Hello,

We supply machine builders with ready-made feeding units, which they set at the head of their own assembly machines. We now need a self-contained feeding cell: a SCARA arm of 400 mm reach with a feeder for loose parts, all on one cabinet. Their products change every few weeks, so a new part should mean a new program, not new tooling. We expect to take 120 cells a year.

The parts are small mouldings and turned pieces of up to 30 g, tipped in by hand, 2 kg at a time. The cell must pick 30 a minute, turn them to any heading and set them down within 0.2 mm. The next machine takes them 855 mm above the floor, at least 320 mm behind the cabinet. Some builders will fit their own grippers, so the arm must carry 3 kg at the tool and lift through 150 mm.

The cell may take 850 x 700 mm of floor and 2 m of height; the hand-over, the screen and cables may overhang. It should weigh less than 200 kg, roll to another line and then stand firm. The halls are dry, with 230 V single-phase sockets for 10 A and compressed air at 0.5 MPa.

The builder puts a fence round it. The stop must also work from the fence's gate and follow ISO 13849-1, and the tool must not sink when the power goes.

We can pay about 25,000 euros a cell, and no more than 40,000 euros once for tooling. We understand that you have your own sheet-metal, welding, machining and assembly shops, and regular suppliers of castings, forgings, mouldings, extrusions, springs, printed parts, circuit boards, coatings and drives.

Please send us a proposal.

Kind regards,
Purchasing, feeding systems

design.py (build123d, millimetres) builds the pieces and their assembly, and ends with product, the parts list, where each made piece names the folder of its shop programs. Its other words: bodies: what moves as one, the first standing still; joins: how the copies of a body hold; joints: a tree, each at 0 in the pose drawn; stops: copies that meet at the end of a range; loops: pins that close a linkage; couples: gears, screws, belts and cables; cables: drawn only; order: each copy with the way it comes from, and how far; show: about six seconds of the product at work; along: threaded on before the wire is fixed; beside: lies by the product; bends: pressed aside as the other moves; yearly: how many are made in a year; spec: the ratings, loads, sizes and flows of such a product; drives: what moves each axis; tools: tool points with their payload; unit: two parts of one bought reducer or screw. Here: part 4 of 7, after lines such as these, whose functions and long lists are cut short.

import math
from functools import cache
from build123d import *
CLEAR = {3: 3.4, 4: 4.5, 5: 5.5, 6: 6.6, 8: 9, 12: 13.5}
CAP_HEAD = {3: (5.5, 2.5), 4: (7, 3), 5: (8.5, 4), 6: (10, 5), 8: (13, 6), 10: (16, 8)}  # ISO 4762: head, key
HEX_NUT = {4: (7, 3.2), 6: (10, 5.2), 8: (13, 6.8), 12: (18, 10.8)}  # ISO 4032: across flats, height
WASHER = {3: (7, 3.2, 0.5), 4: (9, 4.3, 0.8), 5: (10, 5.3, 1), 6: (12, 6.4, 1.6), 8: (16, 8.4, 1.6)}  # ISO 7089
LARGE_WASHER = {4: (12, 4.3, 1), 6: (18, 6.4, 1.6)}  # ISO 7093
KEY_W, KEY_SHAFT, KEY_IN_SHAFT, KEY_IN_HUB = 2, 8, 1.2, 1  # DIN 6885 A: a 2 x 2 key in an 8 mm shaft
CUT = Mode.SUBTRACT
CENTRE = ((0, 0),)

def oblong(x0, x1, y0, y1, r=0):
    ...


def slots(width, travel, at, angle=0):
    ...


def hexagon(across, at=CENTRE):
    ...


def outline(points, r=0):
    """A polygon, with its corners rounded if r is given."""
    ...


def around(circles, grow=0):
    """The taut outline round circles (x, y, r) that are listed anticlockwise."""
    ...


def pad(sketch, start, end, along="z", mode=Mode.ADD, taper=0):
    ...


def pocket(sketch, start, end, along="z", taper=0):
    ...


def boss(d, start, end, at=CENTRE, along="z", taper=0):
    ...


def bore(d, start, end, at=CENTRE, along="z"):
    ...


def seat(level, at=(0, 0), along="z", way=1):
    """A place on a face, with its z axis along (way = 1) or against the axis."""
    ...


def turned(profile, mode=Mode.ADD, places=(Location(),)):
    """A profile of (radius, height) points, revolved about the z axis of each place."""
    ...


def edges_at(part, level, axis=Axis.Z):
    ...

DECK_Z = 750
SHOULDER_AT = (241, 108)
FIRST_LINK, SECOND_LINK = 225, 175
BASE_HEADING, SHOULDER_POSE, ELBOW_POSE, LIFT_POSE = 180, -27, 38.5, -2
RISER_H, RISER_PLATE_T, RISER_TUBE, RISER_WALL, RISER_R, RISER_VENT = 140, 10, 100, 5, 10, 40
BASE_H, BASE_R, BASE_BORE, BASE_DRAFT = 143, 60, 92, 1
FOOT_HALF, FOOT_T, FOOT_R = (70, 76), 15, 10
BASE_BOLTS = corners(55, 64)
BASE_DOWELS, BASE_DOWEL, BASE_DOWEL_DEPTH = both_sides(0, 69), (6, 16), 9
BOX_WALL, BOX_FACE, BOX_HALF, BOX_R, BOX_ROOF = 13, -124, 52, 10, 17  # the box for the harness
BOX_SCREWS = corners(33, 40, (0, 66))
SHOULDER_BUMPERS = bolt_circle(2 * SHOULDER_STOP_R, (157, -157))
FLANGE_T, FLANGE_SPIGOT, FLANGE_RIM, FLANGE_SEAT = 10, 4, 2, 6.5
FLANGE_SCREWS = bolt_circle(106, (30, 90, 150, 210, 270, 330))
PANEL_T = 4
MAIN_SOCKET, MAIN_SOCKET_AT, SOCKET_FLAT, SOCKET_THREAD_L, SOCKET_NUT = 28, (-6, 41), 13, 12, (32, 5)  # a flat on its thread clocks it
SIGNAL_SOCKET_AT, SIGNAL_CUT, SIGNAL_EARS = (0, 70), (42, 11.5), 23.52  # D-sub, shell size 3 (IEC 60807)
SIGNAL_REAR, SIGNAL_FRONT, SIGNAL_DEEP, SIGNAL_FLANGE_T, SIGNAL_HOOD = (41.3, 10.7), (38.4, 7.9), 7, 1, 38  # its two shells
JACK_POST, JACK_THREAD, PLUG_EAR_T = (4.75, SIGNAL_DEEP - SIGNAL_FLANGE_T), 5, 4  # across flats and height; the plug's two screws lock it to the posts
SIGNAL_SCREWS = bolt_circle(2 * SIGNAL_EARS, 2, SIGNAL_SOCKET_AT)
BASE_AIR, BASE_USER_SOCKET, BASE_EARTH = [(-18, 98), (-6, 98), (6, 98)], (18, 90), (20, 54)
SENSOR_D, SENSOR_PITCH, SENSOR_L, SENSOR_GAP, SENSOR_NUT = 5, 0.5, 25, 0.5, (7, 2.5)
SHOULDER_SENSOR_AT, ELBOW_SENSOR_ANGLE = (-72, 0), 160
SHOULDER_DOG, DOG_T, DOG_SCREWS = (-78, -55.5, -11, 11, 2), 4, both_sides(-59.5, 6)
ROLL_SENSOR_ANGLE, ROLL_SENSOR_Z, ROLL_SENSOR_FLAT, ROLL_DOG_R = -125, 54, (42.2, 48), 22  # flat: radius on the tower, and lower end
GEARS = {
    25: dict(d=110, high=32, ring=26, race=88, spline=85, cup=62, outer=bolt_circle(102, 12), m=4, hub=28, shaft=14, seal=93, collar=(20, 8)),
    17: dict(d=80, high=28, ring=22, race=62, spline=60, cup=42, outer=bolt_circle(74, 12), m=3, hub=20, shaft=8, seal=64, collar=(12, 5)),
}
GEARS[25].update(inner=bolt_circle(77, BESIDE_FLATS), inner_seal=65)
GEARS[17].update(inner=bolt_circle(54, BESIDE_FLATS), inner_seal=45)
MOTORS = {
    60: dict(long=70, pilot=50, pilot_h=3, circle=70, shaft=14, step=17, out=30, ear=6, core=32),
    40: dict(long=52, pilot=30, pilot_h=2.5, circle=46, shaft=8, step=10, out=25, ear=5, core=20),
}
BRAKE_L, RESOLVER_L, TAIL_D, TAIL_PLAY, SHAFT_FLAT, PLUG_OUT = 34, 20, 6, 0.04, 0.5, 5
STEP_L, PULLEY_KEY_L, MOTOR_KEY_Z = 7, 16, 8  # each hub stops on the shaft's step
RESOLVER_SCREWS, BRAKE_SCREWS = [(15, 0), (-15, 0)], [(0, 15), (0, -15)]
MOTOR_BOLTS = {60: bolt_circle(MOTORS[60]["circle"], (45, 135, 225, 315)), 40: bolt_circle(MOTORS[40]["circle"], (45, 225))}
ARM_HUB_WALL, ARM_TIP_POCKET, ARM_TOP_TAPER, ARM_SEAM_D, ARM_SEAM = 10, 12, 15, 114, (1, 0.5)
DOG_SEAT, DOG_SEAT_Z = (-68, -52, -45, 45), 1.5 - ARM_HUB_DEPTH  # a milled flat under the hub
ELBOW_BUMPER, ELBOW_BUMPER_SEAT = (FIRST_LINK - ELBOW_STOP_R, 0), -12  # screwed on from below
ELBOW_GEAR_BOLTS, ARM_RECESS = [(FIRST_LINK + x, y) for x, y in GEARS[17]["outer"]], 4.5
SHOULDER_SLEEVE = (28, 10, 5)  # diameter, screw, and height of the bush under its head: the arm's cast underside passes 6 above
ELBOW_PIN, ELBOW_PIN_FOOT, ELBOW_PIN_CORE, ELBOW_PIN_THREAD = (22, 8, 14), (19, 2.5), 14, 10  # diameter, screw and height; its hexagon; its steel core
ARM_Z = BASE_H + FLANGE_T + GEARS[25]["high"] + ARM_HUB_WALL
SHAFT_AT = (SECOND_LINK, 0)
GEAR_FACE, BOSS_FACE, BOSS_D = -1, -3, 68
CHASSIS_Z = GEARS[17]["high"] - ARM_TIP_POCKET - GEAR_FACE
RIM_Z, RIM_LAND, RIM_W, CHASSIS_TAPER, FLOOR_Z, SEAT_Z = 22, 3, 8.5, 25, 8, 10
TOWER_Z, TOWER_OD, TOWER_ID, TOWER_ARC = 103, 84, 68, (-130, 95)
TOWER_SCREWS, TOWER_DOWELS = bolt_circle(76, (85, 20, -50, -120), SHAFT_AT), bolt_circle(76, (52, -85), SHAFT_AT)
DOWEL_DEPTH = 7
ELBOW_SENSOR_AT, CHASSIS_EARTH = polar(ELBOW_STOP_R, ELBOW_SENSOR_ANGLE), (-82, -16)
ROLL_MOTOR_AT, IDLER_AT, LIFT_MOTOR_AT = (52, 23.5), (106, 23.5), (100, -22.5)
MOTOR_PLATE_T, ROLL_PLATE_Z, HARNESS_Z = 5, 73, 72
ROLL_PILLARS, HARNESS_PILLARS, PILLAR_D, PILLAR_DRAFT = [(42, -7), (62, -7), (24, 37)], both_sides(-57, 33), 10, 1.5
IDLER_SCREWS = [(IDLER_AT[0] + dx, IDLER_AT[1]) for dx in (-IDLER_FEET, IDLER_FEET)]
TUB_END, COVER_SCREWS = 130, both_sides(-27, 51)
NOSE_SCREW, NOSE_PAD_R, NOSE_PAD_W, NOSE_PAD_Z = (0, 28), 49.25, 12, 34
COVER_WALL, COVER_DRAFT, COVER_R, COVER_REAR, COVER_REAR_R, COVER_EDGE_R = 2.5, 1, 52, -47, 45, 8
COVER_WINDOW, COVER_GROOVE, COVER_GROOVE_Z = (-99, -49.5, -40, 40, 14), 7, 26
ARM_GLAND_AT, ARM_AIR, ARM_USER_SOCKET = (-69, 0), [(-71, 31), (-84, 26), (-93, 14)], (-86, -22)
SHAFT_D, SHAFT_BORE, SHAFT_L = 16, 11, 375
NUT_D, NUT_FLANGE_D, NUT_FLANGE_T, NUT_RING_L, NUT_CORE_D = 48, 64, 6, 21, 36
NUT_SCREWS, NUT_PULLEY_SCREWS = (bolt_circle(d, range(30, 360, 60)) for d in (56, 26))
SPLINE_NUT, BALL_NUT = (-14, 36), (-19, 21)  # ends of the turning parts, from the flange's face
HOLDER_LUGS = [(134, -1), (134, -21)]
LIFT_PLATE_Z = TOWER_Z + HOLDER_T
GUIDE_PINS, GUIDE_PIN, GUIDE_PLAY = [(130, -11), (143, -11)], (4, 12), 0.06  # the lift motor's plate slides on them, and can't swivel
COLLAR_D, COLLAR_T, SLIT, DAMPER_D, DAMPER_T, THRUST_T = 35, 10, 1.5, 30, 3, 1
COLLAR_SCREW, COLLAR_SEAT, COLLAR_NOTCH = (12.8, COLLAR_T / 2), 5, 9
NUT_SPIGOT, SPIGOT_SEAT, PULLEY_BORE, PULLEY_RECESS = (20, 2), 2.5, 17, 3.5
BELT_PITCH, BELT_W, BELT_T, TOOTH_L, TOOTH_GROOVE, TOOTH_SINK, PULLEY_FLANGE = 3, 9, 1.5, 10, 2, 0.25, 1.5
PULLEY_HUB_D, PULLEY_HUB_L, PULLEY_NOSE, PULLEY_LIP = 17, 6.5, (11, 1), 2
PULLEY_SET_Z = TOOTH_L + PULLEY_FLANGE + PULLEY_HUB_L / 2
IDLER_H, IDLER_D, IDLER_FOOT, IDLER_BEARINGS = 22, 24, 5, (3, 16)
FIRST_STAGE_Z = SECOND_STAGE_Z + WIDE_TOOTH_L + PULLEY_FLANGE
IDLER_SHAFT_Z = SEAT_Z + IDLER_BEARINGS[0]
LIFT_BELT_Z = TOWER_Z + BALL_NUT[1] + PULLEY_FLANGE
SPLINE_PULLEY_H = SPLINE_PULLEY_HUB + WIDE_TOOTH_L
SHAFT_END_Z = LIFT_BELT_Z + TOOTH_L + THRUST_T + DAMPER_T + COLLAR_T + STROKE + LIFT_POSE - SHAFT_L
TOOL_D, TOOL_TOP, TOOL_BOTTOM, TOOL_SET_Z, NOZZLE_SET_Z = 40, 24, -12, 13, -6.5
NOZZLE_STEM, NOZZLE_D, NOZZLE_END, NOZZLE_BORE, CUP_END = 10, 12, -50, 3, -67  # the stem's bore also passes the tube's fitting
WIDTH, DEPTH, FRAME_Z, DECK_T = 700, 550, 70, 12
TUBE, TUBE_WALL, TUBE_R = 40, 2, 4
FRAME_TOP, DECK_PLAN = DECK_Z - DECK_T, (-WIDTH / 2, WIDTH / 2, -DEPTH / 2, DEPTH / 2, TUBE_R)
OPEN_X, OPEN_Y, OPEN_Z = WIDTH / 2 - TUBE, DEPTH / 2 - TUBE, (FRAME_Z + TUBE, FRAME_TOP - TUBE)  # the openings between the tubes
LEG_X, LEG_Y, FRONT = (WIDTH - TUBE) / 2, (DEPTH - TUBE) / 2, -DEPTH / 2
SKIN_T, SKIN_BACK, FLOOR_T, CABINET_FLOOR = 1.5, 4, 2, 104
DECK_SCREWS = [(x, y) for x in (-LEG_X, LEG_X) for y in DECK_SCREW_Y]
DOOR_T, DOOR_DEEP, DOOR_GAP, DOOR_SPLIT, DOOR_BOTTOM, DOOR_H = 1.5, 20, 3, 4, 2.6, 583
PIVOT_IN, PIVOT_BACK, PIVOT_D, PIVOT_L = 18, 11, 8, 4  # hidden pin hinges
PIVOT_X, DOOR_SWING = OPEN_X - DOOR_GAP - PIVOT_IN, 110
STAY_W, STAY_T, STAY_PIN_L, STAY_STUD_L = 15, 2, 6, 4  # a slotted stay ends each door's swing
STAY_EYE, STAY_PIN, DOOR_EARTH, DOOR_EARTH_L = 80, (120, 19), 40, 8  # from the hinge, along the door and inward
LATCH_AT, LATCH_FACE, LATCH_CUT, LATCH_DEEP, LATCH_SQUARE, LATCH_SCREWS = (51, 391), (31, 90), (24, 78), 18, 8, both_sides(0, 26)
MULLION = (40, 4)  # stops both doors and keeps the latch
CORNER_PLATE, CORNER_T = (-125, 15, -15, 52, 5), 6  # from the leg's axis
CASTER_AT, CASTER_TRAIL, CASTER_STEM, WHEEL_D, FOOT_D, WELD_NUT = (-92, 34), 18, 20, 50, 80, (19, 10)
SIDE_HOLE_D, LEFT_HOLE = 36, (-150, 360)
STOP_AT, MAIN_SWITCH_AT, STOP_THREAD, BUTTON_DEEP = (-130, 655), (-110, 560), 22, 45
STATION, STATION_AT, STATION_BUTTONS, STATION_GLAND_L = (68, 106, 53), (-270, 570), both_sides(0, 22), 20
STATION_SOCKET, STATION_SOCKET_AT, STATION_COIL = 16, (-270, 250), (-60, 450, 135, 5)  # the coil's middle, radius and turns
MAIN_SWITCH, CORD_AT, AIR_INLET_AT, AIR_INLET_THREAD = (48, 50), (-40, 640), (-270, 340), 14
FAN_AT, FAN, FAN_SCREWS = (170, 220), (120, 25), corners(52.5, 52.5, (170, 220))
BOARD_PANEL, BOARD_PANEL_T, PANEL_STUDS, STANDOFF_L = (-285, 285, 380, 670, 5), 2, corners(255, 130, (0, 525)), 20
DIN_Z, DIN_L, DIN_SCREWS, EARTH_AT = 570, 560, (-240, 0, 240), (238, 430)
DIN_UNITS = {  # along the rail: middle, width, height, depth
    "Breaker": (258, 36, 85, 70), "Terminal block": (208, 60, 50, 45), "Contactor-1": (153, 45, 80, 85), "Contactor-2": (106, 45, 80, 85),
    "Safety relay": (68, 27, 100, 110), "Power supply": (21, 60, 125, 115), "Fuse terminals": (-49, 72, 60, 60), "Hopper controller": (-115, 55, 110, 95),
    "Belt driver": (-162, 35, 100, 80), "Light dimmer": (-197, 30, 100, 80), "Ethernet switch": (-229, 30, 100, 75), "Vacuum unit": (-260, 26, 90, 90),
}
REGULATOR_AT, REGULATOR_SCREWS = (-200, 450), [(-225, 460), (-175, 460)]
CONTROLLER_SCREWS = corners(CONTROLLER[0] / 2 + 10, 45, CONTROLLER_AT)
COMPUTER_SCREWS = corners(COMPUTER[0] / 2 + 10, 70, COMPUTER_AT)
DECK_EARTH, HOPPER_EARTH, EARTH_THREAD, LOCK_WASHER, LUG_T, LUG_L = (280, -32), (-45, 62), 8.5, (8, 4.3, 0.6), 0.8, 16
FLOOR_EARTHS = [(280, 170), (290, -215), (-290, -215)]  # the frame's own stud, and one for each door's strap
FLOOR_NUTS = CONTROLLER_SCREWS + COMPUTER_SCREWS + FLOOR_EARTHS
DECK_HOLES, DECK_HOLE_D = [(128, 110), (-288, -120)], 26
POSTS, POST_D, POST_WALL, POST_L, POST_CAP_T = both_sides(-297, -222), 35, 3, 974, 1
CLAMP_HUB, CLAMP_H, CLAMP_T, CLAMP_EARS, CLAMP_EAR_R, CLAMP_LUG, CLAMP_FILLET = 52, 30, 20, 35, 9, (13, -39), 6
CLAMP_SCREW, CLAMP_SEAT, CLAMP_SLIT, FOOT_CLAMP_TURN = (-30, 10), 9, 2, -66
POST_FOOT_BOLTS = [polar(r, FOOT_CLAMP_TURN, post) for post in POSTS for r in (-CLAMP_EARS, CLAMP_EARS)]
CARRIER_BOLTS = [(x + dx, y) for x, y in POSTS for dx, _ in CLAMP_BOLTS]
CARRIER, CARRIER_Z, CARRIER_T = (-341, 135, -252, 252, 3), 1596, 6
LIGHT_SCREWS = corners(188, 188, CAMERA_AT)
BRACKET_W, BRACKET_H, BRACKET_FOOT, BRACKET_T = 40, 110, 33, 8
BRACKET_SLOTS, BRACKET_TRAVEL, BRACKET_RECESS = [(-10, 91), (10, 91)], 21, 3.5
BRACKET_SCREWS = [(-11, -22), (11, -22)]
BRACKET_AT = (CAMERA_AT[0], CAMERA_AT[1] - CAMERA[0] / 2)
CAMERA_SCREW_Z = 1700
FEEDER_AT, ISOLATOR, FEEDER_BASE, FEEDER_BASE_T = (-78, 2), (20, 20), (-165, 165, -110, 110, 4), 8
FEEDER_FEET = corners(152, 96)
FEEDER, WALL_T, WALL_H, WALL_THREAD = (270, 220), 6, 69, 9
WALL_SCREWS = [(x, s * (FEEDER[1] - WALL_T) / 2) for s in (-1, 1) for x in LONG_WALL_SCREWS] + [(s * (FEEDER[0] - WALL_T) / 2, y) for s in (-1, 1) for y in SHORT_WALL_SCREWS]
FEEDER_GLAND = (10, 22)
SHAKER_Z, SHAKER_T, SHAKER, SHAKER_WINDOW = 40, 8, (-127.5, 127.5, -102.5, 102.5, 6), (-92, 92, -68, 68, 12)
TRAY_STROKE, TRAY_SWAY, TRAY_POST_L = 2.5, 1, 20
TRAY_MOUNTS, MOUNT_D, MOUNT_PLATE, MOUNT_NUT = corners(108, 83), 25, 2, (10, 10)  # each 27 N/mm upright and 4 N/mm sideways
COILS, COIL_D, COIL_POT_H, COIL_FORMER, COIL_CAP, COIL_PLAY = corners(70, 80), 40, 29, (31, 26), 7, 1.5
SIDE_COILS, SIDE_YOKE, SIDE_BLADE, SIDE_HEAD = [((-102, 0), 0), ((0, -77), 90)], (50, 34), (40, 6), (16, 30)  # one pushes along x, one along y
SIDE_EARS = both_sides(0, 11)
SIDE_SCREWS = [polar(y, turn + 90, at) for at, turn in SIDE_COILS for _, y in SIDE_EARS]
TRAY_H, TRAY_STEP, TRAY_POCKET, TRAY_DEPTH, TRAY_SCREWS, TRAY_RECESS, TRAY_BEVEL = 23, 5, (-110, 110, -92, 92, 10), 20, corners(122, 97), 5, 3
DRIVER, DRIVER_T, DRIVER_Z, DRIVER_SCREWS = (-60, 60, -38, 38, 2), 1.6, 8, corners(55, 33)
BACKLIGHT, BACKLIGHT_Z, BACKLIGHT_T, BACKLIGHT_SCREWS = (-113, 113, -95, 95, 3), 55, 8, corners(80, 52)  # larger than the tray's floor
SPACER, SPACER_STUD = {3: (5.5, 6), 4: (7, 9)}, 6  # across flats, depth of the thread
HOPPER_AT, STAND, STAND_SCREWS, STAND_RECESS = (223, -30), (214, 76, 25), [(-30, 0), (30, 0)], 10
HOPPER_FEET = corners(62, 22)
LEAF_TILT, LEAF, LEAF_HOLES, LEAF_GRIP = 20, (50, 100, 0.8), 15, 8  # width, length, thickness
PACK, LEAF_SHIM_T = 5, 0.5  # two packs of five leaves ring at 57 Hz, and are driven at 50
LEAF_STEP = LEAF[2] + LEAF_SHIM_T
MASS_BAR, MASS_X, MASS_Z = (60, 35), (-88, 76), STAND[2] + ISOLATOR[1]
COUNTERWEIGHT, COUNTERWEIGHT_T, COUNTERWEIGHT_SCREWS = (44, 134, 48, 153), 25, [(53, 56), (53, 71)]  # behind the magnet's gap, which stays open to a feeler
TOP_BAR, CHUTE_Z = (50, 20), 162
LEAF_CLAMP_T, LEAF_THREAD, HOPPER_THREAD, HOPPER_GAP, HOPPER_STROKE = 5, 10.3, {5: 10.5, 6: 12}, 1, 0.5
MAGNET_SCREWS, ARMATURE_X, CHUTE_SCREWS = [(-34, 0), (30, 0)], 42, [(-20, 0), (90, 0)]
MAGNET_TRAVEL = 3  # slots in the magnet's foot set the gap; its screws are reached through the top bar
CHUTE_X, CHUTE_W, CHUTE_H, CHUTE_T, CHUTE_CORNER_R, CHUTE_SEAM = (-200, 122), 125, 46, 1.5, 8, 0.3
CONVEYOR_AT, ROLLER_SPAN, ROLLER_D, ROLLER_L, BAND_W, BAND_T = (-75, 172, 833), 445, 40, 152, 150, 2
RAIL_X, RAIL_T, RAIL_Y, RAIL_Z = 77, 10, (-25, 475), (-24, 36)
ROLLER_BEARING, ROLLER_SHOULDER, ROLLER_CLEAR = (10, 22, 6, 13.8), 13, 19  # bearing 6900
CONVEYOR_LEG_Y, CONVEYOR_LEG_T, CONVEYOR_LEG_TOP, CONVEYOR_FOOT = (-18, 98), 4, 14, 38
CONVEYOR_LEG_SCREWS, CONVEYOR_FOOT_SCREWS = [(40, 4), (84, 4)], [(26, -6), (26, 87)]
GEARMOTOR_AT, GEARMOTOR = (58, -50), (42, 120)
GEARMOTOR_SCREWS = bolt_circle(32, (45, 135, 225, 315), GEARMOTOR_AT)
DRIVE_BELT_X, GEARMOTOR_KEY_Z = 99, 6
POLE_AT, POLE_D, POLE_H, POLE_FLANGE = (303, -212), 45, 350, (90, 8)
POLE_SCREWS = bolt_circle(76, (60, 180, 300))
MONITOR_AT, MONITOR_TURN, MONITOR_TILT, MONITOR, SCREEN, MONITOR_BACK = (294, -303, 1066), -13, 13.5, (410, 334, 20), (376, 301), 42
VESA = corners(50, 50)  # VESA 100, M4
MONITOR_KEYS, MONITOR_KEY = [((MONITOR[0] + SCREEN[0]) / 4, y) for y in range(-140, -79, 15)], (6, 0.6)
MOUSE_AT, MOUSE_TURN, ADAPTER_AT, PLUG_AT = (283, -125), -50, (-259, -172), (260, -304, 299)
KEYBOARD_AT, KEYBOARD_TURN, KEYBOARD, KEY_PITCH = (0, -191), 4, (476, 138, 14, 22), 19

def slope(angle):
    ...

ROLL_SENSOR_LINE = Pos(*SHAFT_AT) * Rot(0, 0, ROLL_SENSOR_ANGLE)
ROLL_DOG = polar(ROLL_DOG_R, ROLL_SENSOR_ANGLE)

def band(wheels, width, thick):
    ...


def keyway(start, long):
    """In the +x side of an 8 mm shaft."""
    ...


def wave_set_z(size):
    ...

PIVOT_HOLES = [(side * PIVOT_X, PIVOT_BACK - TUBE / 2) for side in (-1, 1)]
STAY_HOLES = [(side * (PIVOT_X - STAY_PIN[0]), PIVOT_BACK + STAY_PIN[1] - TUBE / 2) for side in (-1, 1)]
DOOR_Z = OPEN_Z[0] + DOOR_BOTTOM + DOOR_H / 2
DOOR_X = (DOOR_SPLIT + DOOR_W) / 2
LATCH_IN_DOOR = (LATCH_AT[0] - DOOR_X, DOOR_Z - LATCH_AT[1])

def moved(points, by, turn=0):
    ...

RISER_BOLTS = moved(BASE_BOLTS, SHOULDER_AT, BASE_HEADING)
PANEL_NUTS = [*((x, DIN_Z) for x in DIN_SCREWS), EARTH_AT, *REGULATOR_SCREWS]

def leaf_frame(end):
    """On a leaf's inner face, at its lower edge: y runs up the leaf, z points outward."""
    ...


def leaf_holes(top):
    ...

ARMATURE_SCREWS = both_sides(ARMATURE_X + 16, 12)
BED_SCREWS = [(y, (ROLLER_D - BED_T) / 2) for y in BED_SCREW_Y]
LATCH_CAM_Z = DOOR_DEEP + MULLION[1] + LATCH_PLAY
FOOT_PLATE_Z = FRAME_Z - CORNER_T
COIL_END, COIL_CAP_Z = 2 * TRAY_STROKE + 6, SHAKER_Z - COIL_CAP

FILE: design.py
@cache
def make_voice_coil():
    with BuildPart() as p:
        boss(COIL_FORMER[0], COIL_END, SHAKER_Z)
        bore(COIL_FORMER[1], COIL_END, COIL_CAP_Z)
        bore(4, COIL_CAP_Z, SHAKER_Z)
    return p.part


def centred(size):
    return oblong(-size[0] / 2, size[0] / 2, -size[1] / 2, size[1] / 2)


@cache
def make_side_magnet():
    """An open yoke, in whose slot the flat coil is free to rise and fall."""
    with BuildPart() as p:
        pad(centred(SIDE_YOKE), 0, COIL_POT_H)
        pocket(centred((SIDE_YOKE[0], SIDE_BLADE[1] + 2 * COIL_PLAY)), COIL_END - 2 * TRAY_STROKE, COIL_POT_H)
        bore(5, 0, 10, SIDE_EARS)
    return p.part


@cache
def make_side_coil():
    """Pushes along x."""
    with BuildPart() as p:
        pad(centred(SIDE_BLADE), COIL_END, COIL_CAP_Z)
        pad(centred(SIDE_HEAD), COIL_CAP_Z, SHAKER_Z)
        bore(4, COIL_CAP_Z, SHAKER_Z, SIDE_EARS)
    return p.part


@cache
def make_spacer(m, long):
    across, deep = SPACER[m]
    with BuildPart() as p:
        pad(hexagon(across), 0, long)
        boss(m, -SPACER_STUD, 0)
        bore(m, long - deep, long)
    return p.part


@cache
def make_backlight():
    """Its whole top shines; the threads are in its back."""
    with BuildPart() as p:
        pad(oblong(*BACKLIGHT), 0, BACKLIGHT_T)
        bore(4, 0, SPACER_STUD + 1, BACKLIGHT_SCREWS)
    return p.part


MAGNET_Z = MASS_Z + MASS_BAR[1]


@cache
def make_hopper_magnet():
    """U-core and coil on a foot; it pulls the armature toward -x."""
    z, pole = MAGNET_Z, ARMATURE_X - HOPPER_GAP
    with BuildPart() as p:
        pad(oblong(-43, 39, -25, 25, 2), z, z + 5)
        pad(oblong(-24, -10, -25, 25), z + 5, z + 48)
        pad(oblong(-10, 22, -23, 23, 5), z + 8, z + 50)
        pad(oblong(22, pole, -22, -8) + oblong(22, pole, 8, 22), z + 20, z + 40)
        pocket(slots(CLEAR[6], MAGNET_TRAVEL, MAGNET_SCREWS), z, z + 5)
    return p.part


@cache
def make_hopper_armature():
    top = CHUTE_Z - TOP_BAR[1]
    with BuildPart() as p:
        pad(oblong(ARMATURE_X, ARMATURE_X + 8, -22, 22), MAGNET_Z + 18, top)
        pad(oblong(ARMATURE_X, ARMATURE_X + 24, -22, 22), top - 5, top)
        bore(CLEAR[5], top - 5, top, ARMATURE_SCREWS)
    return p.part


@cache
def make_conveyor_belt():
    return band([(0, 0, ROLLER_D / 2), (ROLLER_SPAN, 0, ROLLER_D / 2)], BAND_W, BAND_T)


@cache
def make_gearmotor():
    """z = 0 is its flange."""
    half = GEARMOTOR[0] / 2
    with BuildPart() as p:
        pad(oblong(-half, half, -half, half, 4), -45, 0)
        boss(GEARMOTOR[0] - 1, -GEARMOTOR[1], -45)
        boss(19.8, 0, 2.5)
        bore(MOTORS[40]["step"] + 0.05, -20, 2.5)
        bore(4, -9, 0, moved(GEARMOTOR_SCREWS, (-GEARMOTOR_AT[0], -GEARMOTOR_AT[1])))
    return p.part


@cache
def make_gearmotor_shaft():
    with BuildPart() as p:
        boss(KEY_SHAFT, 0, 25)
        boss(MOTORS[40]["step"], -20, DRIVE_BELT_X - RAIL_X - RAIL_T - PULLEY_FLANGE - PULLEY_HUB_L)
        keyway(GEARMOTOR_KEY_Z, PULLEY_KEY_L)
    return p.part


def screen_outline(room=0):
    x, y = SCREEN[0] / 2 + room, SCREEN[1] / 2 + room
    return oblong(-x, x, 3 - y, 3 + y)


@cache
def make_monitor():
    """Its face lies on z = 0 and looks along +z."""
    x, y, t = MONITOR[0] / 2, MONITOR[1] / 2, MONITOR[2]
    with BuildPart() as p:
        pad(oblong(-x, x, -y, y, 8), -t, 0)
        fillet(edges_at(p, 0), 2)
        pad(oblong(-165, 165, -100, 130, 40), -t, -MONITOR_BACK, taper=40)
        pocket(screen_outline(1.2), 0, -5)
        boss(MONITOR_KEY[0], 0, MONITOR_KEY[1], MONITOR_KEYS)
        bore(4, -MONITOR_BACK, 10 - MONITOR_BACK, VESA)
    return p.part


@cache
def make_screen():
    with BuildPart() as p:
        pad(screen_outline(), -5, -3)
    return p.part


@cache
def make_monitor_pole():
    d, t = POLE_FLANGE
    with BuildPart() as p:
        turned([(20, 0), (d / 2, 0), (d / 2, t - 2), (d / 2 - 1, t), (31, t), (30, t + 10), (26, t + 12), (POLE_D / 2, t + 12), (POLE_D / 2, POLE_H), (0, POLE_H),
                (0, POLE_H - 3), (20, POLE_H - 3)])
        bore(CLEAR[6], 0, t, POLE_SCREWS)
    return p.part


MONITOR_FRAME = Pos(*MONITOR_AT) * Rot(0, 0, MONITOR_TURN) * Rot(90 + MONITOR_TILT, 0, 0)


@cache
def make_monitor_head():
    """Collar, tilt knuckle and VESA 100 plate, in the monitor's frame"""
    pole = MONITOR_FRAME.inverse() * Pos(*POLE_AT, DECK_Z)
    with BuildPart() as p:
        pad(oblong(-58, 58, -58, 58, 8), -MONITOR_BACK - 3, -MONITOR_BACK)
        pad(oblong(-6, 26, -18, 18, 4), -MONITOR_BACK - 32, -MONITOR_BACK - 3)
        boss(22, -12, 32, [(0, -MONITOR_BACK - 14)], "x")
        turned([(0, POLE_H - 38), (28, POLE_H - 38), (28, POLE_H + 14), (0, POLE_H + 14)], places=[pole])
        turned([(0, 0), (POLE_D / 2, 0), (POLE_D / 2, POLE_H), (0, POLE_H)], CUT, [pole])
        bore(CLEAR[4], -MONITOR_BACK - 3, -MONITOR_BACK, VESA)
    return p.part


KEY_ROWS = [  # from the front; widths in key pitches, negative for a gap
    [1.25, 1.25, 1.25, 6.25, 1.25, 1.25, 1.25, 1.25, -0.25, 1, 1, 1, -0.25, 2, 1, 1],
    [2.25, *[1] * 10, 2.75, -1.25, 1, -1.25, 1, 1, 1, 1],
    [1.75, *[1] * 11, 2.25, -3.5, 1, 1, 1, 1],
    [1.5, *[1] * 12, 1.5, -0.25, 1, 1, 1, -0.25, 1, 1, 1, 1],
    [*[1] * 13, 2, -0.25, 1, 1, 1, -0.25, 1, 1, 1, 1],
    [1, -1, 1, 1, 1, 1, -0.5, 1, 1, 1, 1, -0.5, 1, 1, 1, 1, -0.25, 1, 1, 1],
]


@cache
def make_keyboard():
    x, y, front, rear = KEYBOARD[0] / 2, KEYBOARD[1] / 2, KEYBOARD[2], KEYBOARD[3]
    top = Pos(0, -y, front) * Rot(math.degrees(math.atan2(rear - front, 2 * y)), 0, 0)
    with BuildPart() as keys:
        caps = [oblong(8 - x, 24 - x, 14 + 20 * k, 26 + 20 * k) for k in range(6)]
        caps += [oblong(38 - x + 23 * k + 12 * (k // 4), 58 - x + 23 * k + 12 * (k // 4), 128, 134) for k in range(12)]  # media keys
        for k, row in enumerate(KEY_ROWS):
            left, near = 38 - x, 10 + k * KEY_PITCH + 6 * (k == 5)
            for wide in row:
                if wide > 0:
                    caps.append(oblong(left + 1, left + wide * KEY_PITCH - 1, near + 1, near + (13 if k == 5 else KEY_PITCH - 1)))
                left += abs(wide) * KEY_PITCH
        pad(Sketch([cap.face() for cap in caps]), -1, 6, taper=14)
    with BuildPart() as p:
        pad(outline([(-y, 0), (y, 0), (y, rear), (-y, front)]), -x, x, "x")
        pad(oblong(-x, x, -y, y, 6), 0, rear, mode=Mode.INTERSECT)
        add(keys.part.moved(top))
    return p.part


@cache
def make_mouse():
    with BuildPart() as p:
        pad(around([(0, -20, 29), (0, 24, 26)]), 0, 32)
        fillet(edges_at(p, 32), 22)
    return p.part


@cache
def make_power_adapter():
    with BuildPart() as p:
        pad(oblong(-13, 13, -42, 42, 3), 0, 34)
        fillet(edges_at(p, 34), 2)
    return p.part


@cache
def make_mains_plug():
    """The cord enters at z = 0; the pins point to +y."""
    with BuildPart() as p:
        pad(outline([(-12, 0), (-25, -18), (-25, -44), (0, -60), (25, -44), (25, -18), (12, 0)], 7), -11, 11, "y")
        for x, z in ((-11, -20), (11, -20), (0, -42)):
            pad(oblong(x - 3, x + 3, z - 2, z + 2), 11, 28, "y")
    return p.part


# ------------------------------------------------------------------ where things stand
WORLD = Location()
FLIP = Rot(180, 0, 0) * Rot(0, 0, -90)  # upside down, with x and y exchanged
ALONG_X, FACING_FRONT = Location(Plane.YZ), Location(Plane.XZ)

RISER = Pos(*SHOULDER_AT, DECK_Z) * Rot(0, 0, BASE_HEADING)
BASE = RISER * Pos(0, 0, RISER_H)
BASE_REAR = BASE * Pos(BOX_FACE - PANEL_T, 0, 0) * ALONG_X
MAIN_PLUG, SIGNAL_PLUG = (BASE_REAR * Pos(*at) * Rot(180, 0, 0) for at in (MAIN_SOCKET_AT, SIGNAL_SOCKET_AT))
ARM = BASE * Pos(0, 0, ARM_Z) * Rot(0, 0, SHOULDER_POSE)
FORE = ARM * Pos(FIRST_LINK, 0, CHASSIS_Z) * Rot(0, 0, ELBOW_POSE)
SHOULDER_OUT, SHOULDER_IN = ARM * Pos(0, 0, -ARM_HUB_WALL) * FLIP, BASE * Pos(0, 0, ARM_Z - ARM_HUB_WALL) * FLIP
ELBOW_OUT, ELBOW_IN = ARM * Pos(FIRST_LINK, 0, -ARM_TIP_POCKET), FORE * Pos(0, 0, GEAR_FACE - GEARS[17]["high"])
SHOULDER_MOTOR = BASE * Pos(0, 0, BASE_H - FLANGE_SPIGOT)
ELBOW_MOTOR = FORE * Pos(0, 0, SEAT_Z) * FLIP
ROLL_MOTOR = FORE * Pos(*ROLL_MOTOR_AT, ROLL_PLATE_Z + MOTOR_PLATE_T) * FLIP
LIFT_MOTOR = FORE * Pos(*LIFT_MOTOR_AT, LIFT_PLATE_Z)
BRAKE = LIFT_MOTOR * Pos(0, 0, -MOTORS[40]["long"])
ROLL_BRAKE = ROLL_MOTOR * Pos(0, 0, -MOTORS[40]["long"])
RESOLVERS = {"Shoulder": SHOULDER_MOTOR * Pos(0, 0, -MOTORS[60]["long"]), "Elbow": ELBOW_MOTOR * Pos(0, 0, -MOTORS[40]["long"]),
             "Roll": ROLL_BRAKE * Pos(0, 0, -BRAKE_L), "Lift": BRAKE * Pos(0, 0, -BRAKE_L)}
IDLER = FORE * Pos(*IDLER_AT, SEAT_Z)
IDLER_SHAFT = FORE * Pos(*IDLER_AT, IDLER_SHAFT_Z)
SPLINE, BALL = FORE * Pos(*SHAFT_AT, BOSS_FACE), FORE * Pos(*SHAFT_AT, TOWER_Z)
TOOL = FORE * Pos(*SHAFT_AT, SHAFT_END_Z)
LOW_COLLAR_Z = BOSS_FACE + SPLINE_NUT[0] + LIFT_POSE - DAMPER_T - COLLAR_T - SHAFT_END_Z
COLLARS = [TOOL * Pos(0, 0, z) * Rot(0, 0, 180) for z in (LOW_COLLAR_Z, SHAFT_L - COLLAR_T)]
HARNESS = FORE * Pos(0, 0, HARNESS_Z + PANEL_T)

DECK = Pos(0, 0, DECK_Z)
LEFT_SIDE, RIGHT_SIDE = Pos(SKIN_BACK - WIDTH / 2, 0, 0) * ALONG_X, Pos(WIDTH / 2 - SKIN_BACK - SKIN_T, 0, 0) * ALONG_X
REAR_SIDE = Pos(0, DEPTH / 2 - SKIN_BACK, 0) * FACING_FRONT
PANEL = REAR_SIDE * Pos(0, 0, STANDOFF_L + BOARD_PANEL_T)
DIN = {name: PANEL * Pos(size[0], DIN_Z, 0) for name, size in DIN_UNITS.items()}
FLOOR = Pos(0, 0, CABINET_FLOOR + FLOOR_T)
RIGHT_DOOR, LEFT_DOOR = Pos(DOOR_X, FRONT, DOOR_Z) * Rot(-90, 0, 0), Pos(-DOOR_X, FRONT, DOOR_Z) * Rot(-90, 0, 0) * Rot(0, 0, 180)
LATCH = RIGHT_DOOR * Pos(*LATCH_IN_DOOR)
KEEPER = Pos(0, FRONT + DOOR_DEEP + MULLION[1], 0) * FACING_FRONT
SIDES = [(1, -1), (-1, -1), (-1, 1), (1, 1)]
RAIL_LEVELS = (FRAME_Z + TUBE / 2, FRAME_TOP - TUBE / 2)
DOOR_RAILS = [Pos(0, -LEG_Y, RAIL_LEVELS[0]), Pos(0, -LEG_Y, RAIL_LEVELS[1]) * Rot(0, 180, 0)]
FEET = [Pos(sx * LEG_X, sy * LEG_Y, 0) for sx, sy in SIDES]
CASTERS = [Pos(sx * (LEG_X + CASTER_AT[0]), sy * (LEG_Y - CASTER_AT[1]), FOOT_PLATE_Z) for sx, sy in SIDES]
STAY_Z = OPEN_Z[0] + 1 + 2 * WASHER[8][2]
STAYS = [Pos(side * (PIVOT_X - STAY_EYE), FRONT + PIVOT_BACK, STAY_Z) * Rot(0, 0, math.degrees(math.atan2(STAY_PIN[1], side * (STAY_EYE - STAY_PIN[0])))) for side in (-1, 1)]
STAY_STUDS, EARTH_STUDS = ([Pos(side * (PIVOT_X - along), FRONT + PIVOT_BACK, OPEN_Z[0] + DOOR_BOTTOM) for side in (-1, 1)] for along in (STAY_EYE, DOOR_EARTH))
CARRIER_TOP = Pos(0, 0, CARRIER_Z + CARRIER_T)
CLAMPS = [DECK * Pos(*post) * Rot(0, 0, FOOT_CLAMP_TURN) for post in POSTS] + [CARRIER_TOP * Pos(*post) for post in POSTS]
BRACKET = CARRIER_TOP * Pos(*BRACKET_AT)
FEED = DECK * Pos(*FEEDER_AT, ISOLATOR[1] + FEEDER_BASE_T)
SHAKER_TOP = FEED * Pos(0, 0, SHAKER_Z + SHAKER_T)
TRAY = SHAKER_TOP * Pos(0, 0, TRAY_POST_L)
SIDE_DRIVES = [FEED * Pos(*at) * Rot(0, 0, turn) for at, turn in SIDE_COILS]
RIGHT_WALL = FEED * Pos((FEEDER[0] - WALL_T) / 2, 0, 0) * Rot(0, 0, 90)
HOPPER = DECK * Pos(*HOPPER_AT)
LEAVES = [HOPPER * leaf_frame(end) for end in (0, 1)]
LEAF_ENDS = [leaf * Pos(0, y) for y in (0, LEAF[1] - 2 * LEAF_GRIP) for leaf in LEAVES]
EARTHS = {
    "panel": PANEL * Pos(*EARTH_AT) * Rot(0, 0, 180), "deck": Pos(*DECK_EARTH, FRAME_TOP) * Rot(0, 180, 0),
    "hopper": HOPPER * Pos(HOPPER_EARTH[0], MASS_BAR[0] / 2, HOPPER_EARTH[1]) * Rot(-90, 0, 0) * Rot(0, 0, 180), "arm": BASE_REAR * Pos(*BASE_EARTH) * Rot(180, 0, 0),
    **{name: FLOOR * Pos(*at) * Rot(0, 0, turn) for name, at, turn in zip(("frame", "right strap", "left strap"), FLOOR_EARTHS, (180, 180, 0))},
    **{name: stud * Pos(0, 0, DOOR_EARTH_L) * Rot(0, 0, 90) for name, stud in zip(("left door", "right door"), EARTH_STUDS)},
    "chassis": FORE * Pos(*CHASSIS_EARTH, FLOOR_Z),
}
CONVEYOR = Pos(*CONVEYOR_AT)
ROLLER, TAIL = CONVEYOR * ALONG_X, CONVEYOR * Pos(0, ROLLER_SPAN, 0) * ALONG_X
LEG_FACE = RAIL_X + RAIL_T + CONVEYOR_LEG_T
BELT_MOTOR = CONVEYOR * Pos(RAIL_X + RAIL_T, *GEARMOTOR_AT) * ALONG_X
BELT_SHAFT = BELT_MOTOR * Rot(0, 0, 180)

KEYS, MOUSE = DECK * Pos(*KEYBOARD_AT) * Rot(0, 0, KEYBOARD_TURN), DECK * Pos(*MOUSE_AT) * Rot(0, 0, MOUSE_TURN)
PLUG = Pos(*PLUG_AT) * Rot(0, 12, 0)
STATION_BOX, STATION_PLUG = Pos(*STATION_AT), REAR_SIDE * Pos(*STATION_SOCKET_AT) * FLIP

SMALL_PULLEY = FORE * Pos(*ROLL_MOTOR_AT, FIRST_STAGE_Z) * Rot(0, 0, 90)
IDLER_PULLEY = FORE * Pos(*IDLER_AT, FIRST_STAGE_Z - PULLEY_FLANGE)
IDLER_TOP = IDLER_PULLEY * Pos(0, 0, PULLEY_FLANGE + TOOTH_L)
MOTOR_PULLEYS = [FORE * Pos(*LIFT_MOTOR_AT, LIFT_BELT_Z), ROLLER * Pos(0, 0, DRIVE_BELT_X), ROLLER * Pos(*GEARMOTOR_AT, DRIVE_BELT_X + TOOTH_L) * Rot(0, 180, 0)]
SPLINE_PULLEY, NUT_PULLEY = SPLINE * Pos(0, 0, SPLINE_NUT[1]), BALL * Pos(0, 0, BALL_NUT[1])
SHOULDER_SENSOR_Z = ARM_Z + DOG_SEAT_Z - DOG_T - SENSOR_GAP
ELBOW_SENSOR_Z = ELBOW_PIN[2] - CHASSIS_Z + SENSOR_GAP
ROLL_SENSOR_R = ROLL_DOG_R + CAP_HEAD[5][0] / 2 + SENSOR_GAP
SENSORS = {  # each sensor's frame, and how far behind its face the lock nut begins
    "shoulder": (BASE * seat(SHOULDER_SENSOR_Z, SHOULDER_SENSOR_AT, way=-1), SHOULDER_SENSOR_Z - BASE_H - SENSOR_NUT[1]),
    "elbow": (FORE * seat(ELBOW_SENSOR_Z, ELBOW_SENSOR_AT), FLOOR_Z - ELBOW_SENSOR_Z),
    "roll": (FORE * ROLL_SENSOR_LINE * seat(ROLL_SENSOR_R, (0, ROLL_SENSOR_Z), "x"), ROLL_SENSOR_FLAT[0] - ROLL_SENSOR_R),
}


def on(frame, level, at=CENTRE, along="z", way=1):
    """Places on a face of that frame, their z axes pointing out of it."""
    return [frame * seat(level, p, along, way) for p in at]


def on_flats(frames, shaft, long, z):
    """Two set screws in each hub, their tips on the shaft's flats."""
    return [place for frame in frames for along in "xy" for place in on(frame, shaft / 2 - SHAFT_FLAT + long, [(0, z)], along)]


PLACES = {
    "Leg": [foot * Pos(0, 0, (FRAME_Z + FRAME_TOP) / 2) * Rot(0, 90, 0) for foot in FEET],
    "Rear rail": [Pos(0, LEG_Y, z) for z in RAIL_LEVELS],
    "Side rail": [Pos(x, 0, RAIL_LEVELS[0]) * Rot(0, 0, 90) for x in (LEG_X, -LEG_X)],
    "Deck rail": [Pos(x, 0, RAIL_LEVELS[1]) * Rot(0, 0, 90) for x in (LEG_X, -LEG_X)],
    "Corner plate": [foot * Pos(0, 0, FOOT_PLATE_Z + CORNER_T / 2) * turn * Pos(0, 0, -CORNER_T / 2) for foot,
                     turn in zip(FEET, (WORLD, Rot(0, 180, 0), Rot(0, 0, 180), Rot(180, 0, 0)))],
    "Foot pad": FEET, "Foot stud": FEET, "Caster fork": CASTERS, "Caster wheel": CASTERS,
    "Weld nut": [place * Pos(0, 0, FRAME_Z - place.position.Z) for pair in zip(FEET, CASTERS) for place in pair],
    "Deck rivet nut": on(WORLD, FRAME_TOP, DECK_SCREWS),

    "Hinge rivet nut": [place for rail in DOOR_RAILS for place in on(rail, TUBE / 2, PIVOT_HOLES)] + on(DOOR_RAILS[0], TUBE / 2, STAY_HOLES),
    "Hinge pin": [place for rail in DOOR_RAILS for place in on(rail, TUBE / 2 + 1, PIVOT_HOLES)],
    "Stay pin": on(DOOR_RAILS[0], TUBE / 2 + 1, STAY_HOLES), "Door stay": STAYS,
    "Side grommet": on(LEFT_SIDE, 0, [LEFT_HOLE], way=-1),
    "Deck grommet": on(DECK, 0, DECK_HOLES),
    "Cable gland": on(RIGHT_SIDE, SKIN_T, [CORD_AT]) + on(RIGHT_WALL, -WALL_T / 2, [FEEDER_GLAND], "y", -1),
    "Post": [DECK * Pos(*post) for post in POSTS],
    "Post cap": on(DECK, POST_L, POSTS),
    "Post clamp": CLAMPS,
    "Earth lock washer": list(EARTHS.values()), "Earth lug": [earth * Pos(0, 0, LOCK_WASHER[2]) for earth in EARTHS.values()],
    "Isolator": on(DECK * Pos(*FEEDER_AT), 0, FEEDER_FEET) + on(HOPPER, STAND[2], HOPPER_FEET),
    "Feeder long wall": [FEED * Pos(0, side * (FEEDER[1] - WALL_T) / 2, 0) for side in (-1, 1)],
    **{name: on(FEED, 0, TRAY_MOUNTS) for name in ("Tray mount", "Tray mount foot", "Tray mount cap")},
    "Coil magnet": on(FEED, 0, COILS), "Voice coil": on(FEED, 0, COILS), "Side magnet": SIDE_DRIVES, "Side coil": SIDE_DRIVES,
    "Board spacer": on(FEED, 0, DRIVER_SCREWS), "Backlight spacer": on(FEED, BACKLIGHT_Z, BACKLIGHT_SCREWS, way=-1), "Tray post": on(SHAKER_TOP, 0, TRAY_SCREWS),
    "Counterweight": [HOPPER * Pos(0, y, 0) for y in (-MASS_BAR[0] / 2 - COUNTERWEIGHT_T, MASS_BAR[0] / 2)],
    "Leaf spring": [leaf * Pos(0, 0, k * LEAF_STEP) for k in range(PACK) for leaf in LEAVES],
    "Leaf shim": [end * Pos(0, 0, k * LEAF_STEP - LEAF_SHIM_T) for k in range(1, PACK) for end in LEAF_ENDS],
    "Leaf clamp": [end * Pos(0, 0, PACK * LEAF_STEP - LEAF_SHIM_T) for end in LEAF_ENDS],
    "Roller bearing outer ring": (bearings := [frame * Pos(0, 0, z) for frame,
        near in ((ROLLER, RAIL_X), (TAIL, ROLLER_L / 2 - ROLLER_BEARING[2])) for z in (-near - ROLLER_BEARING[2], near)]),
    "Roller bearing inner ring": bearings,
    "Idler bearing outer ring": (bearings := [IDLER * Pos(0, 0, z) for z in IDLER_BEARINGS]),
    "Idler bearing inner ring": bearings,
    "Motor pulley": MOTOR_PULLEYS,
    "Pulley key": [frame * Pos(0, 0, z) for frame, z in ((ROLL_MOTOR, MOTOR_KEY_Z), (LIFT_MOTOR, MOTOR_KEY_Z), (ROLLER, DRIVE_BELT_X), (BELT_SHAFT, GEARMOTOR_KEY_Z))],
    "Take-up block": [CONVEYOR * Pos(side * (RAIL_X + RAIL_T / 2), ROLLER_SPAN, 0) for side in (-1, 1)],
    "Axle washer": [place for side in (-1, 1) for place in on(TAIL, side * (RAIL_X + RAIL_T), way=side)],
    "Nut bearing": [SPLINE, BALL],
    "Stop collar": COLLARS,
    "Damper": [COLLARS[0] * Pos(0, 0, COLLAR_T), COLLARS[1] * Pos(0, 0, -DAMPER_T)],
    "Bumper": on(BASE, BASE_H, SHOULDER_BUMPERS),
    "Origin sensor": [frame for frame, _ in SENSORS.values()], "Sensor nut": [frame * Pos(0, 0, back) for frame, back in SENSORS.values()],
    "Contactor": [DIN["Contactor-1"], DIN["Contactor-2"]],
    "Stop button": on(RIGHT_SIDE, SKIN_T, [STOP_AT]) + on(STATION_BOX, STATION[2], STATION_BUTTONS[:1]),
    "Jack post": on(BASE_REAR, -SIGNAL_FLANGE_T, SIGNAL_SCREWS, way=-1),
    "User socket": on(BASE_REAR, 0, [BASE_USER_SOCKET], way=-1) + on(HARNESS, 0, [ARM_USER_SOCKET]),
    "Air fitting": on(BASE_REAR, 0, BASE_AIR, way=-1) + on(HARNESS, 0, ARM_AIR[::2]),
}

# Standard parts: name, standard, places
STANDARD = {
    "Foot lock nut": ("ISO4032 M12", [foot * Pos(0, 0, FOOT_PLATE_Z - HEX_NUT[12][1]) for foot in FEET]),
    "Latch yoke screw": ("ISO7380 M4x8", on(LATCH, LATCH_DEEP + 1.5, LATCH_SCREWS)),
    "Latch tongue screw": ("ISO7380 M5x8", on(LATCH, LATCH_CAM_Z + 3)),
    "Hinge washer": ("NYLON M8", PLACES["Hinge pin"][:2]),
    "Stay washer": ("NYLON M8", [pin * Pos(0, 0, k * WASHER[8][2]) for k in (0, 1) for pin in PLACES["Stay pin"]]),
    "Stay stud": (f"STANDOFF M4x{STAY_STUD_L}", STAY_STUDS),
    "Stay eye washer": ("ISO7089 M4", [stud * Pos(0, 0, STAY_STUD_L) for stud in STAY_STUDS]),
    "Stay screw": ("ISO7380 M4x5", [stud * Pos(0, 0, STAY_STUD_L + WASHER[4][2]) for stud in STAY_STUDS]),
    "Door earth stud": (f"STANDOFF M4x{DOOR_EARTH_L}", EARTH_STUDS),
    "Floor nut": ("CLINCH M4", on(FLOOR, -FLOOR_T, FLOOR_NUTS, way=-1)),
    "Panel nut": ("CLINCH M4", on(PANEL, -BOARD_PANEL_T, PANEL_NUTS, way=-1)),
    "Panel standoff": ("STANDOFF M5x20", on(REAR_SIDE, 0, PANEL_STUDS)),
    "Panel screw": ("ISO7380 M5x10", on(PANEL, 0, PANEL_STUDS)),
    "Rail screw": ("ISO7380 M4x6", on(PANEL, 1, [(x, DIN_Z) for x in DIN_SCREWS])),
    "Regulator screw": ("ISO7380 M4x6", on(PANEL, 2, REGULATOR_SCREWS)),
    "Earth screw": ("ISO4762 M4x8", [lug * Pos(0, 0, LUG_T) for lug in PLACES["Earth lug"]]),
    "Fan screw": ("ISO7380 M4x12", on(REAR_SIDE, 0, FAN_SCREWS, way=-1)),
    "Floor screw": ("ISO7380 M4x6", on(FLOOR, 2, CONTROLLER_SCREWS + COMPUTER_SCREWS)),
    "Deck screw": ("ISO10642 M8x25", on(DECK, 0, DECK_SCREWS)),
    "Riser screw": ("ISO4762 M8x20", on(DECK, -DECK_T, RISER_BOLTS, way=-1)),
    "Base dowel": ("ISO2338 {}x{}".format(*BASE_DOWEL), on(BASE, -BASE_DOWEL[1] / 2, BASE_DOWELS)),
    "Base bolt": ("ISO4762 M8x25", on(BASE, FOOT_T, BASE_BOLTS)),
    "Base panel screw": ("ISO4762 M4x10", on(BASE_REAR, 0, BOX_SCREWS, way=-1)),
    "Signal plug screw": ("ISO4762 M3x8", on(BASE_REAR, -SIGNAL_DEEP - PLUG_EAR_T, SIGNAL_SCREWS, way=-1)),
    "Flange screw": ("ISO4762 M5x14", on(BASE, BASE_H + FLANGE_SEAT, FLANGE_SCREWS)),
    "Shoulder motor screw": ("ISO4762 M4x14", on(SHOULDER_MOTOR, -MOTORS[60]["ear"], MOTOR_BOLTS[60], way=-1)),
    "Shoulder set screw": ("ISO4026 M4x6", on_flats([SHOULDER_IN], GEARS[25]["shaft"], 6, wave_set_z(25))),
    "Shoulder spline screw": ("ISO4762 M4x25", on(SHOULDER_MOTOR, 0, GEARS[25]["inner"], way=-1)),
    "Shoulder hub screw": ("ISO4762 M4x16", on(ARM, -ARM_RECESS, GEARS[25]["outer"])),
    "Dog screw": ("ISO7380 M3x10", on(ARM, DOG_SEAT_Z - DOG_T, DOG_SCREWS, way=-1)),
    "Bumper screw": ("ISO4762 M10x20", on(BASE, BASE_H + SHOULDER_SLEEVE[2], SHOULDER_BUMPERS)),
    "Elbow bumper screw": ("ISO4762 M8x20", on(ARM, ELBOW_BUMPER_SEAT, [ELBOW_BUMPER], way=-1)),
    "Elbow gear washer": ("ISO7089 M3", on(ELBOW_OUT, GEARS[17]["ring"], GEARS[17]["outer"])),
    "Elbow gear screw": ("ISO4762 M3x30", on(ELBOW_OUT, GEARS[17]["ring"] + WASHER[3][2], GEARS[17]["outer"])),
    "Elbow motor screw": ("ISO4762 M4x12", on(ELBOW_MOTOR, -MOTORS[40]["ear"], MOTOR_BOLTS[40], way=-1)),
    "Elbow set screw": ("ISO4026 M3x6", on_flats([ELBOW_IN], GEARS[17]["shaft"], 6, wave_set_z(17))),
    "Elbow spline screw": ("ISO4762 M3x20", on(FORE, SEAT_Z, GEARS[17]["inner"])),
    "Resolver screw": ("ISO4762 M3x20", [place for frame in RESOLVERS.values() for place in on(frame, -14, RESOLVER_SCREWS, way=-1)]),
    "Brake screw": ("ISO4762 M3x30", [place for frame in (BRAKE, ROLL_BRAKE) for place in on(frame, -24, BRAKE_SCREWS, way=-1)]),
    "Motor screw": ("ISO4762 M4x10", [place for frame in (ROLL_MOTOR, LIFT_MOTOR) for place in on(frame, -MOTORS[40]["ear"], MOTOR_BOLTS[40], way=-1)]),
    "Motor plate washer": ("ISO7089 M4", on(FORE, ROLL_PLATE_Z + MOTOR_PLATE_T, ROLL_PILLARS) + on(FORE, LIFT_PLATE_Z + MOTOR_PLATE_T, HOLDER_LUGS)),
    "Roll plate screw": ("ISO4762 M4x12", on(FORE, ROLL_PLATE_Z + MOTOR_PLATE_T + WASHER[4][2], ROLL_PILLARS)),
    "Lift plate screw": ("ISO4762 M4x14", on(FORE, LIFT_PLATE_Z + MOTOR_PLATE_T + WASHER[4][2], HOLDER_LUGS)),
    "Idler screw": ("ISO4762 M4x12", on(FORE, SEAT_Z + IDLER_FOOT, IDLER_SCREWS)),
    "Idler top screw": ("ISO4762 M4x8", on(IDLER_TOP, LARGE_WASHER[4][2])),
    "Spline nut screw": ("ISO4762 M4x14", on(SPLINE, -NUT_FLANGE_T, NUT_SCREWS, way=-1)),
    "Ball nut screw": ("ISO4762 M4x14", on(BALL, -NUT_FLANGE_T, NUT_SCREWS, way=-1)),
    "Tower dowel": ("ISO2338 4x16", on(FORE, TOWER_Z - DOWEL_DEPTH, TOWER_DOWELS)),
    "Guide pin": ("ISO2338 {}x{}".format(*GUIDE_PIN), on(FORE, LIFT_PLATE_Z - DOWEL_DEPTH, GUIDE_PINS)),
    "Tower screw": ("ISO4762 M4x25", on(FORE, LIFT_PLATE_Z, TOWER_SCREWS)),
    "Spline pulley screw": ("ISO4762 M3x20", on(SPLINE_PULLEY, SPLINE_PULLEY_H - PULLEY_RECESS, NUT_PULLEY_SCREWS)),
    "Roll dog": ("ISO4762 M5x6", on(SPLINE_PULLEY, SPLINE_PULLEY_H, [ROLL_DOG])),
    "Nut pulley screw": ("ISO4762 M3x14", on(NUT_PULLEY, TOOTH_L + PULLEY_FLANGE - PULLEY_RECESS, NUT_PULLEY_SCREWS)),
    "Pulley set screw": ("ISO4026 M3x4", [place for hub in (SMALL_PULLEY, *MOTOR_PULLEYS) for place in on(hub, KEY_SHAFT / 2 + 4, [(0, PULLEY_SET_Z)], "y")]),
    "Collar screw": ("ISO4762 M4x12", [place for collar in COLLARS for place in on(collar, COLLAR_SEAT, [COLLAR_SCREW], "y")]),
    "Tool set screw": ("ISO4026 M5x10", on_flats([TOOL], SHAFT_D, 10, TOOL_SET_Z)),
    "Nozzle set screw": ("ISO4026 M4x12", on(TOOL, NOZZLE_STEM / 2 + 12, [(0, NOZZLE_SET_Z)], "y")),
    "Harness plate screw": ("ISO4762 M4x12", on(HARNESS, 0, HARNESS_PILLARS)),
    "Front cover screw": ("ISO7380 M3x8", on(FORE, SECOND_LINK + COVER_R - (NOSE_SCREW[1] - RIM_Z - 2) * slope(COVER_DRAFT), [NOSE_SCREW], "x")),
    "Rear cover screw": ("ISO4762 M3x10", on(FORE, COVER_GROOVE_Z, COVER_SCREWS)),
    "Post foot screw": ("ISO4762 M8x30", on(DECK, CLAMP_T, POST_FOOT_BOLTS)),
    "Pinch screw": ("ISO4762 M6x20", [place for clamp in CLAMPS for place in on(clamp, CLAMP_SEAT, [CLAMP_SCREW], "x")]),
    "Carrier bolt": ("ISO4762 M8x35", on(CARRIER_TOP, CLAMP_T, CARRIER_BOLTS)),
    "Carrier nut": ("ISO4032 M8", on(WORLD, CARRIER_Z, CARRIER_BOLTS, way=-1)),
    "Light screw": ("ISO7380 M4x12", on(CARRIER_TOP, 0, LIGHT_SCREWS)),
    "Bracket washer": ("ISO7089 M5", on(BRACKET, BRACKET_T, BRACKET_SCREWS)),
    "Bracket screw": ("ISO4762 M5x14", on(BRACKET, BRACKET_T + WASHER[5][2], BRACKET_SCREWS)),
    "Camera screw": ("ISO4762 M3x8", on(BRACKET, BRACKET_RECESS - BRACKET_T, [(x, CAMERA_SCREW_Z - CARRIER_Z - CARRIER_T) for x, _ in BRACKET_SLOTS], "y", -1)),
    "Wall screw": ("ISO4762 M3x16", on(FEED, -FEEDER_BASE_T, WALL_SCREWS, way=-1)),
    "Feeder base screw": ("ISO4762 M5x16", on(FEED, -FEEDER_BASE_T, COILS + SIDE_SCREWS, way=-1)),
    "Board screw": ("ISO7380 M3x6", on(FEED, DRIVER_Z + DRIVER_T, DRIVER_SCREWS)),
    "Backlight screw": ("ISO4762 M4x16", on(FEED, -FEEDER_BASE_T, BACKLIGHT_SCREWS, way=-1)),
    "Coil screw": ("ISO7380 M4x14", on(SHAKER_TOP, 0, COILS + SIDE_SCREWS)),
    "Mount screw": ("ISO7380 M6x16", on(SHAKER_TOP, 0, TRAY_MOUNTS)),
    "Tray screw": ("ISO4762 M4x25", on(TRAY, TRAY_H - TRAY_RECESS, TRAY_SCREWS)),
    "Feeder foot screw": ("ISO10642 M6x16", on(FEED, 0, FEEDER_FEET)),
    "Stand screw": ("ISO4762 M8x25", on(HOPPER, STAND[2] - STAND_RECESS, STAND_SCREWS)),
    "Hopper foot screw": ("ISO4762 M6x45", on(HOPPER, MAGNET_Z, HOPPER_FEET)),
    "Counterweight screw": ("ISO4762 M6x35", [place for side in (-1, 1) for place in on(HOPPER, side * (MASS_BAR[0] / 2 + COUNTERWEIGHT_T), COUNTERWEIGHT_SCREWS, "y", side)]),
    "Magnet screw": ("ISO4762 M6x14", on(HOPPER, MAGNET_Z + 5, MAGNET_SCREWS)),
    "Armature screw": ("ISO4762 M5x14", on(HOPPER, CHUTE_Z - TOP_BAR[1] - 5, ARMATURE_SCREWS, way=-1)),
    "Leaf screw": ("ISO4762 M5x20", [place for clamp in PLACES["Leaf clamp"] for place in on(clamp, LEAF_CLAMP_T, leaf_holes(False))]),
    "Chute screw": ("ISO7380 M5x10", on(HOPPER, CHUTE_Z + CHUTE_T, CHUTE_SCREWS)),
    "Bed screw": ("ISO10642 M4x20", [place for side in (-1, 1) for place in on(CONVEYOR, side * (RAIL_X + RAIL_T), BED_SCREWS, "x", side)]),
    "Axle screw": ("ISO4762 M6x20", [washer * Pos(0, 0, LARGE_WASHER[6][2]) for washer in PLACES["Axle washer"]]),
    "Jack screw": ("ISO4762 M4x20", on(CONVEYOR, RAIL_Y[1], [(side * (RAIL_X + RAIL_T / 2), 0) for side in (-1, 1)], "y")),  # a longer one would meet the axle's screw
    "Conveyor leg screw": ("ISO4762 M6x12", [place for side in (-1, 1) for place in on(CONVEYOR, side * LEG_FACE, CONVEYOR_LEG_SCREWS, "x", side)]),
    "Gear motor screw": ("ISO4762 M4x10", on(ROLLER, LEG_FACE, GEARMOTOR_SCREWS)),
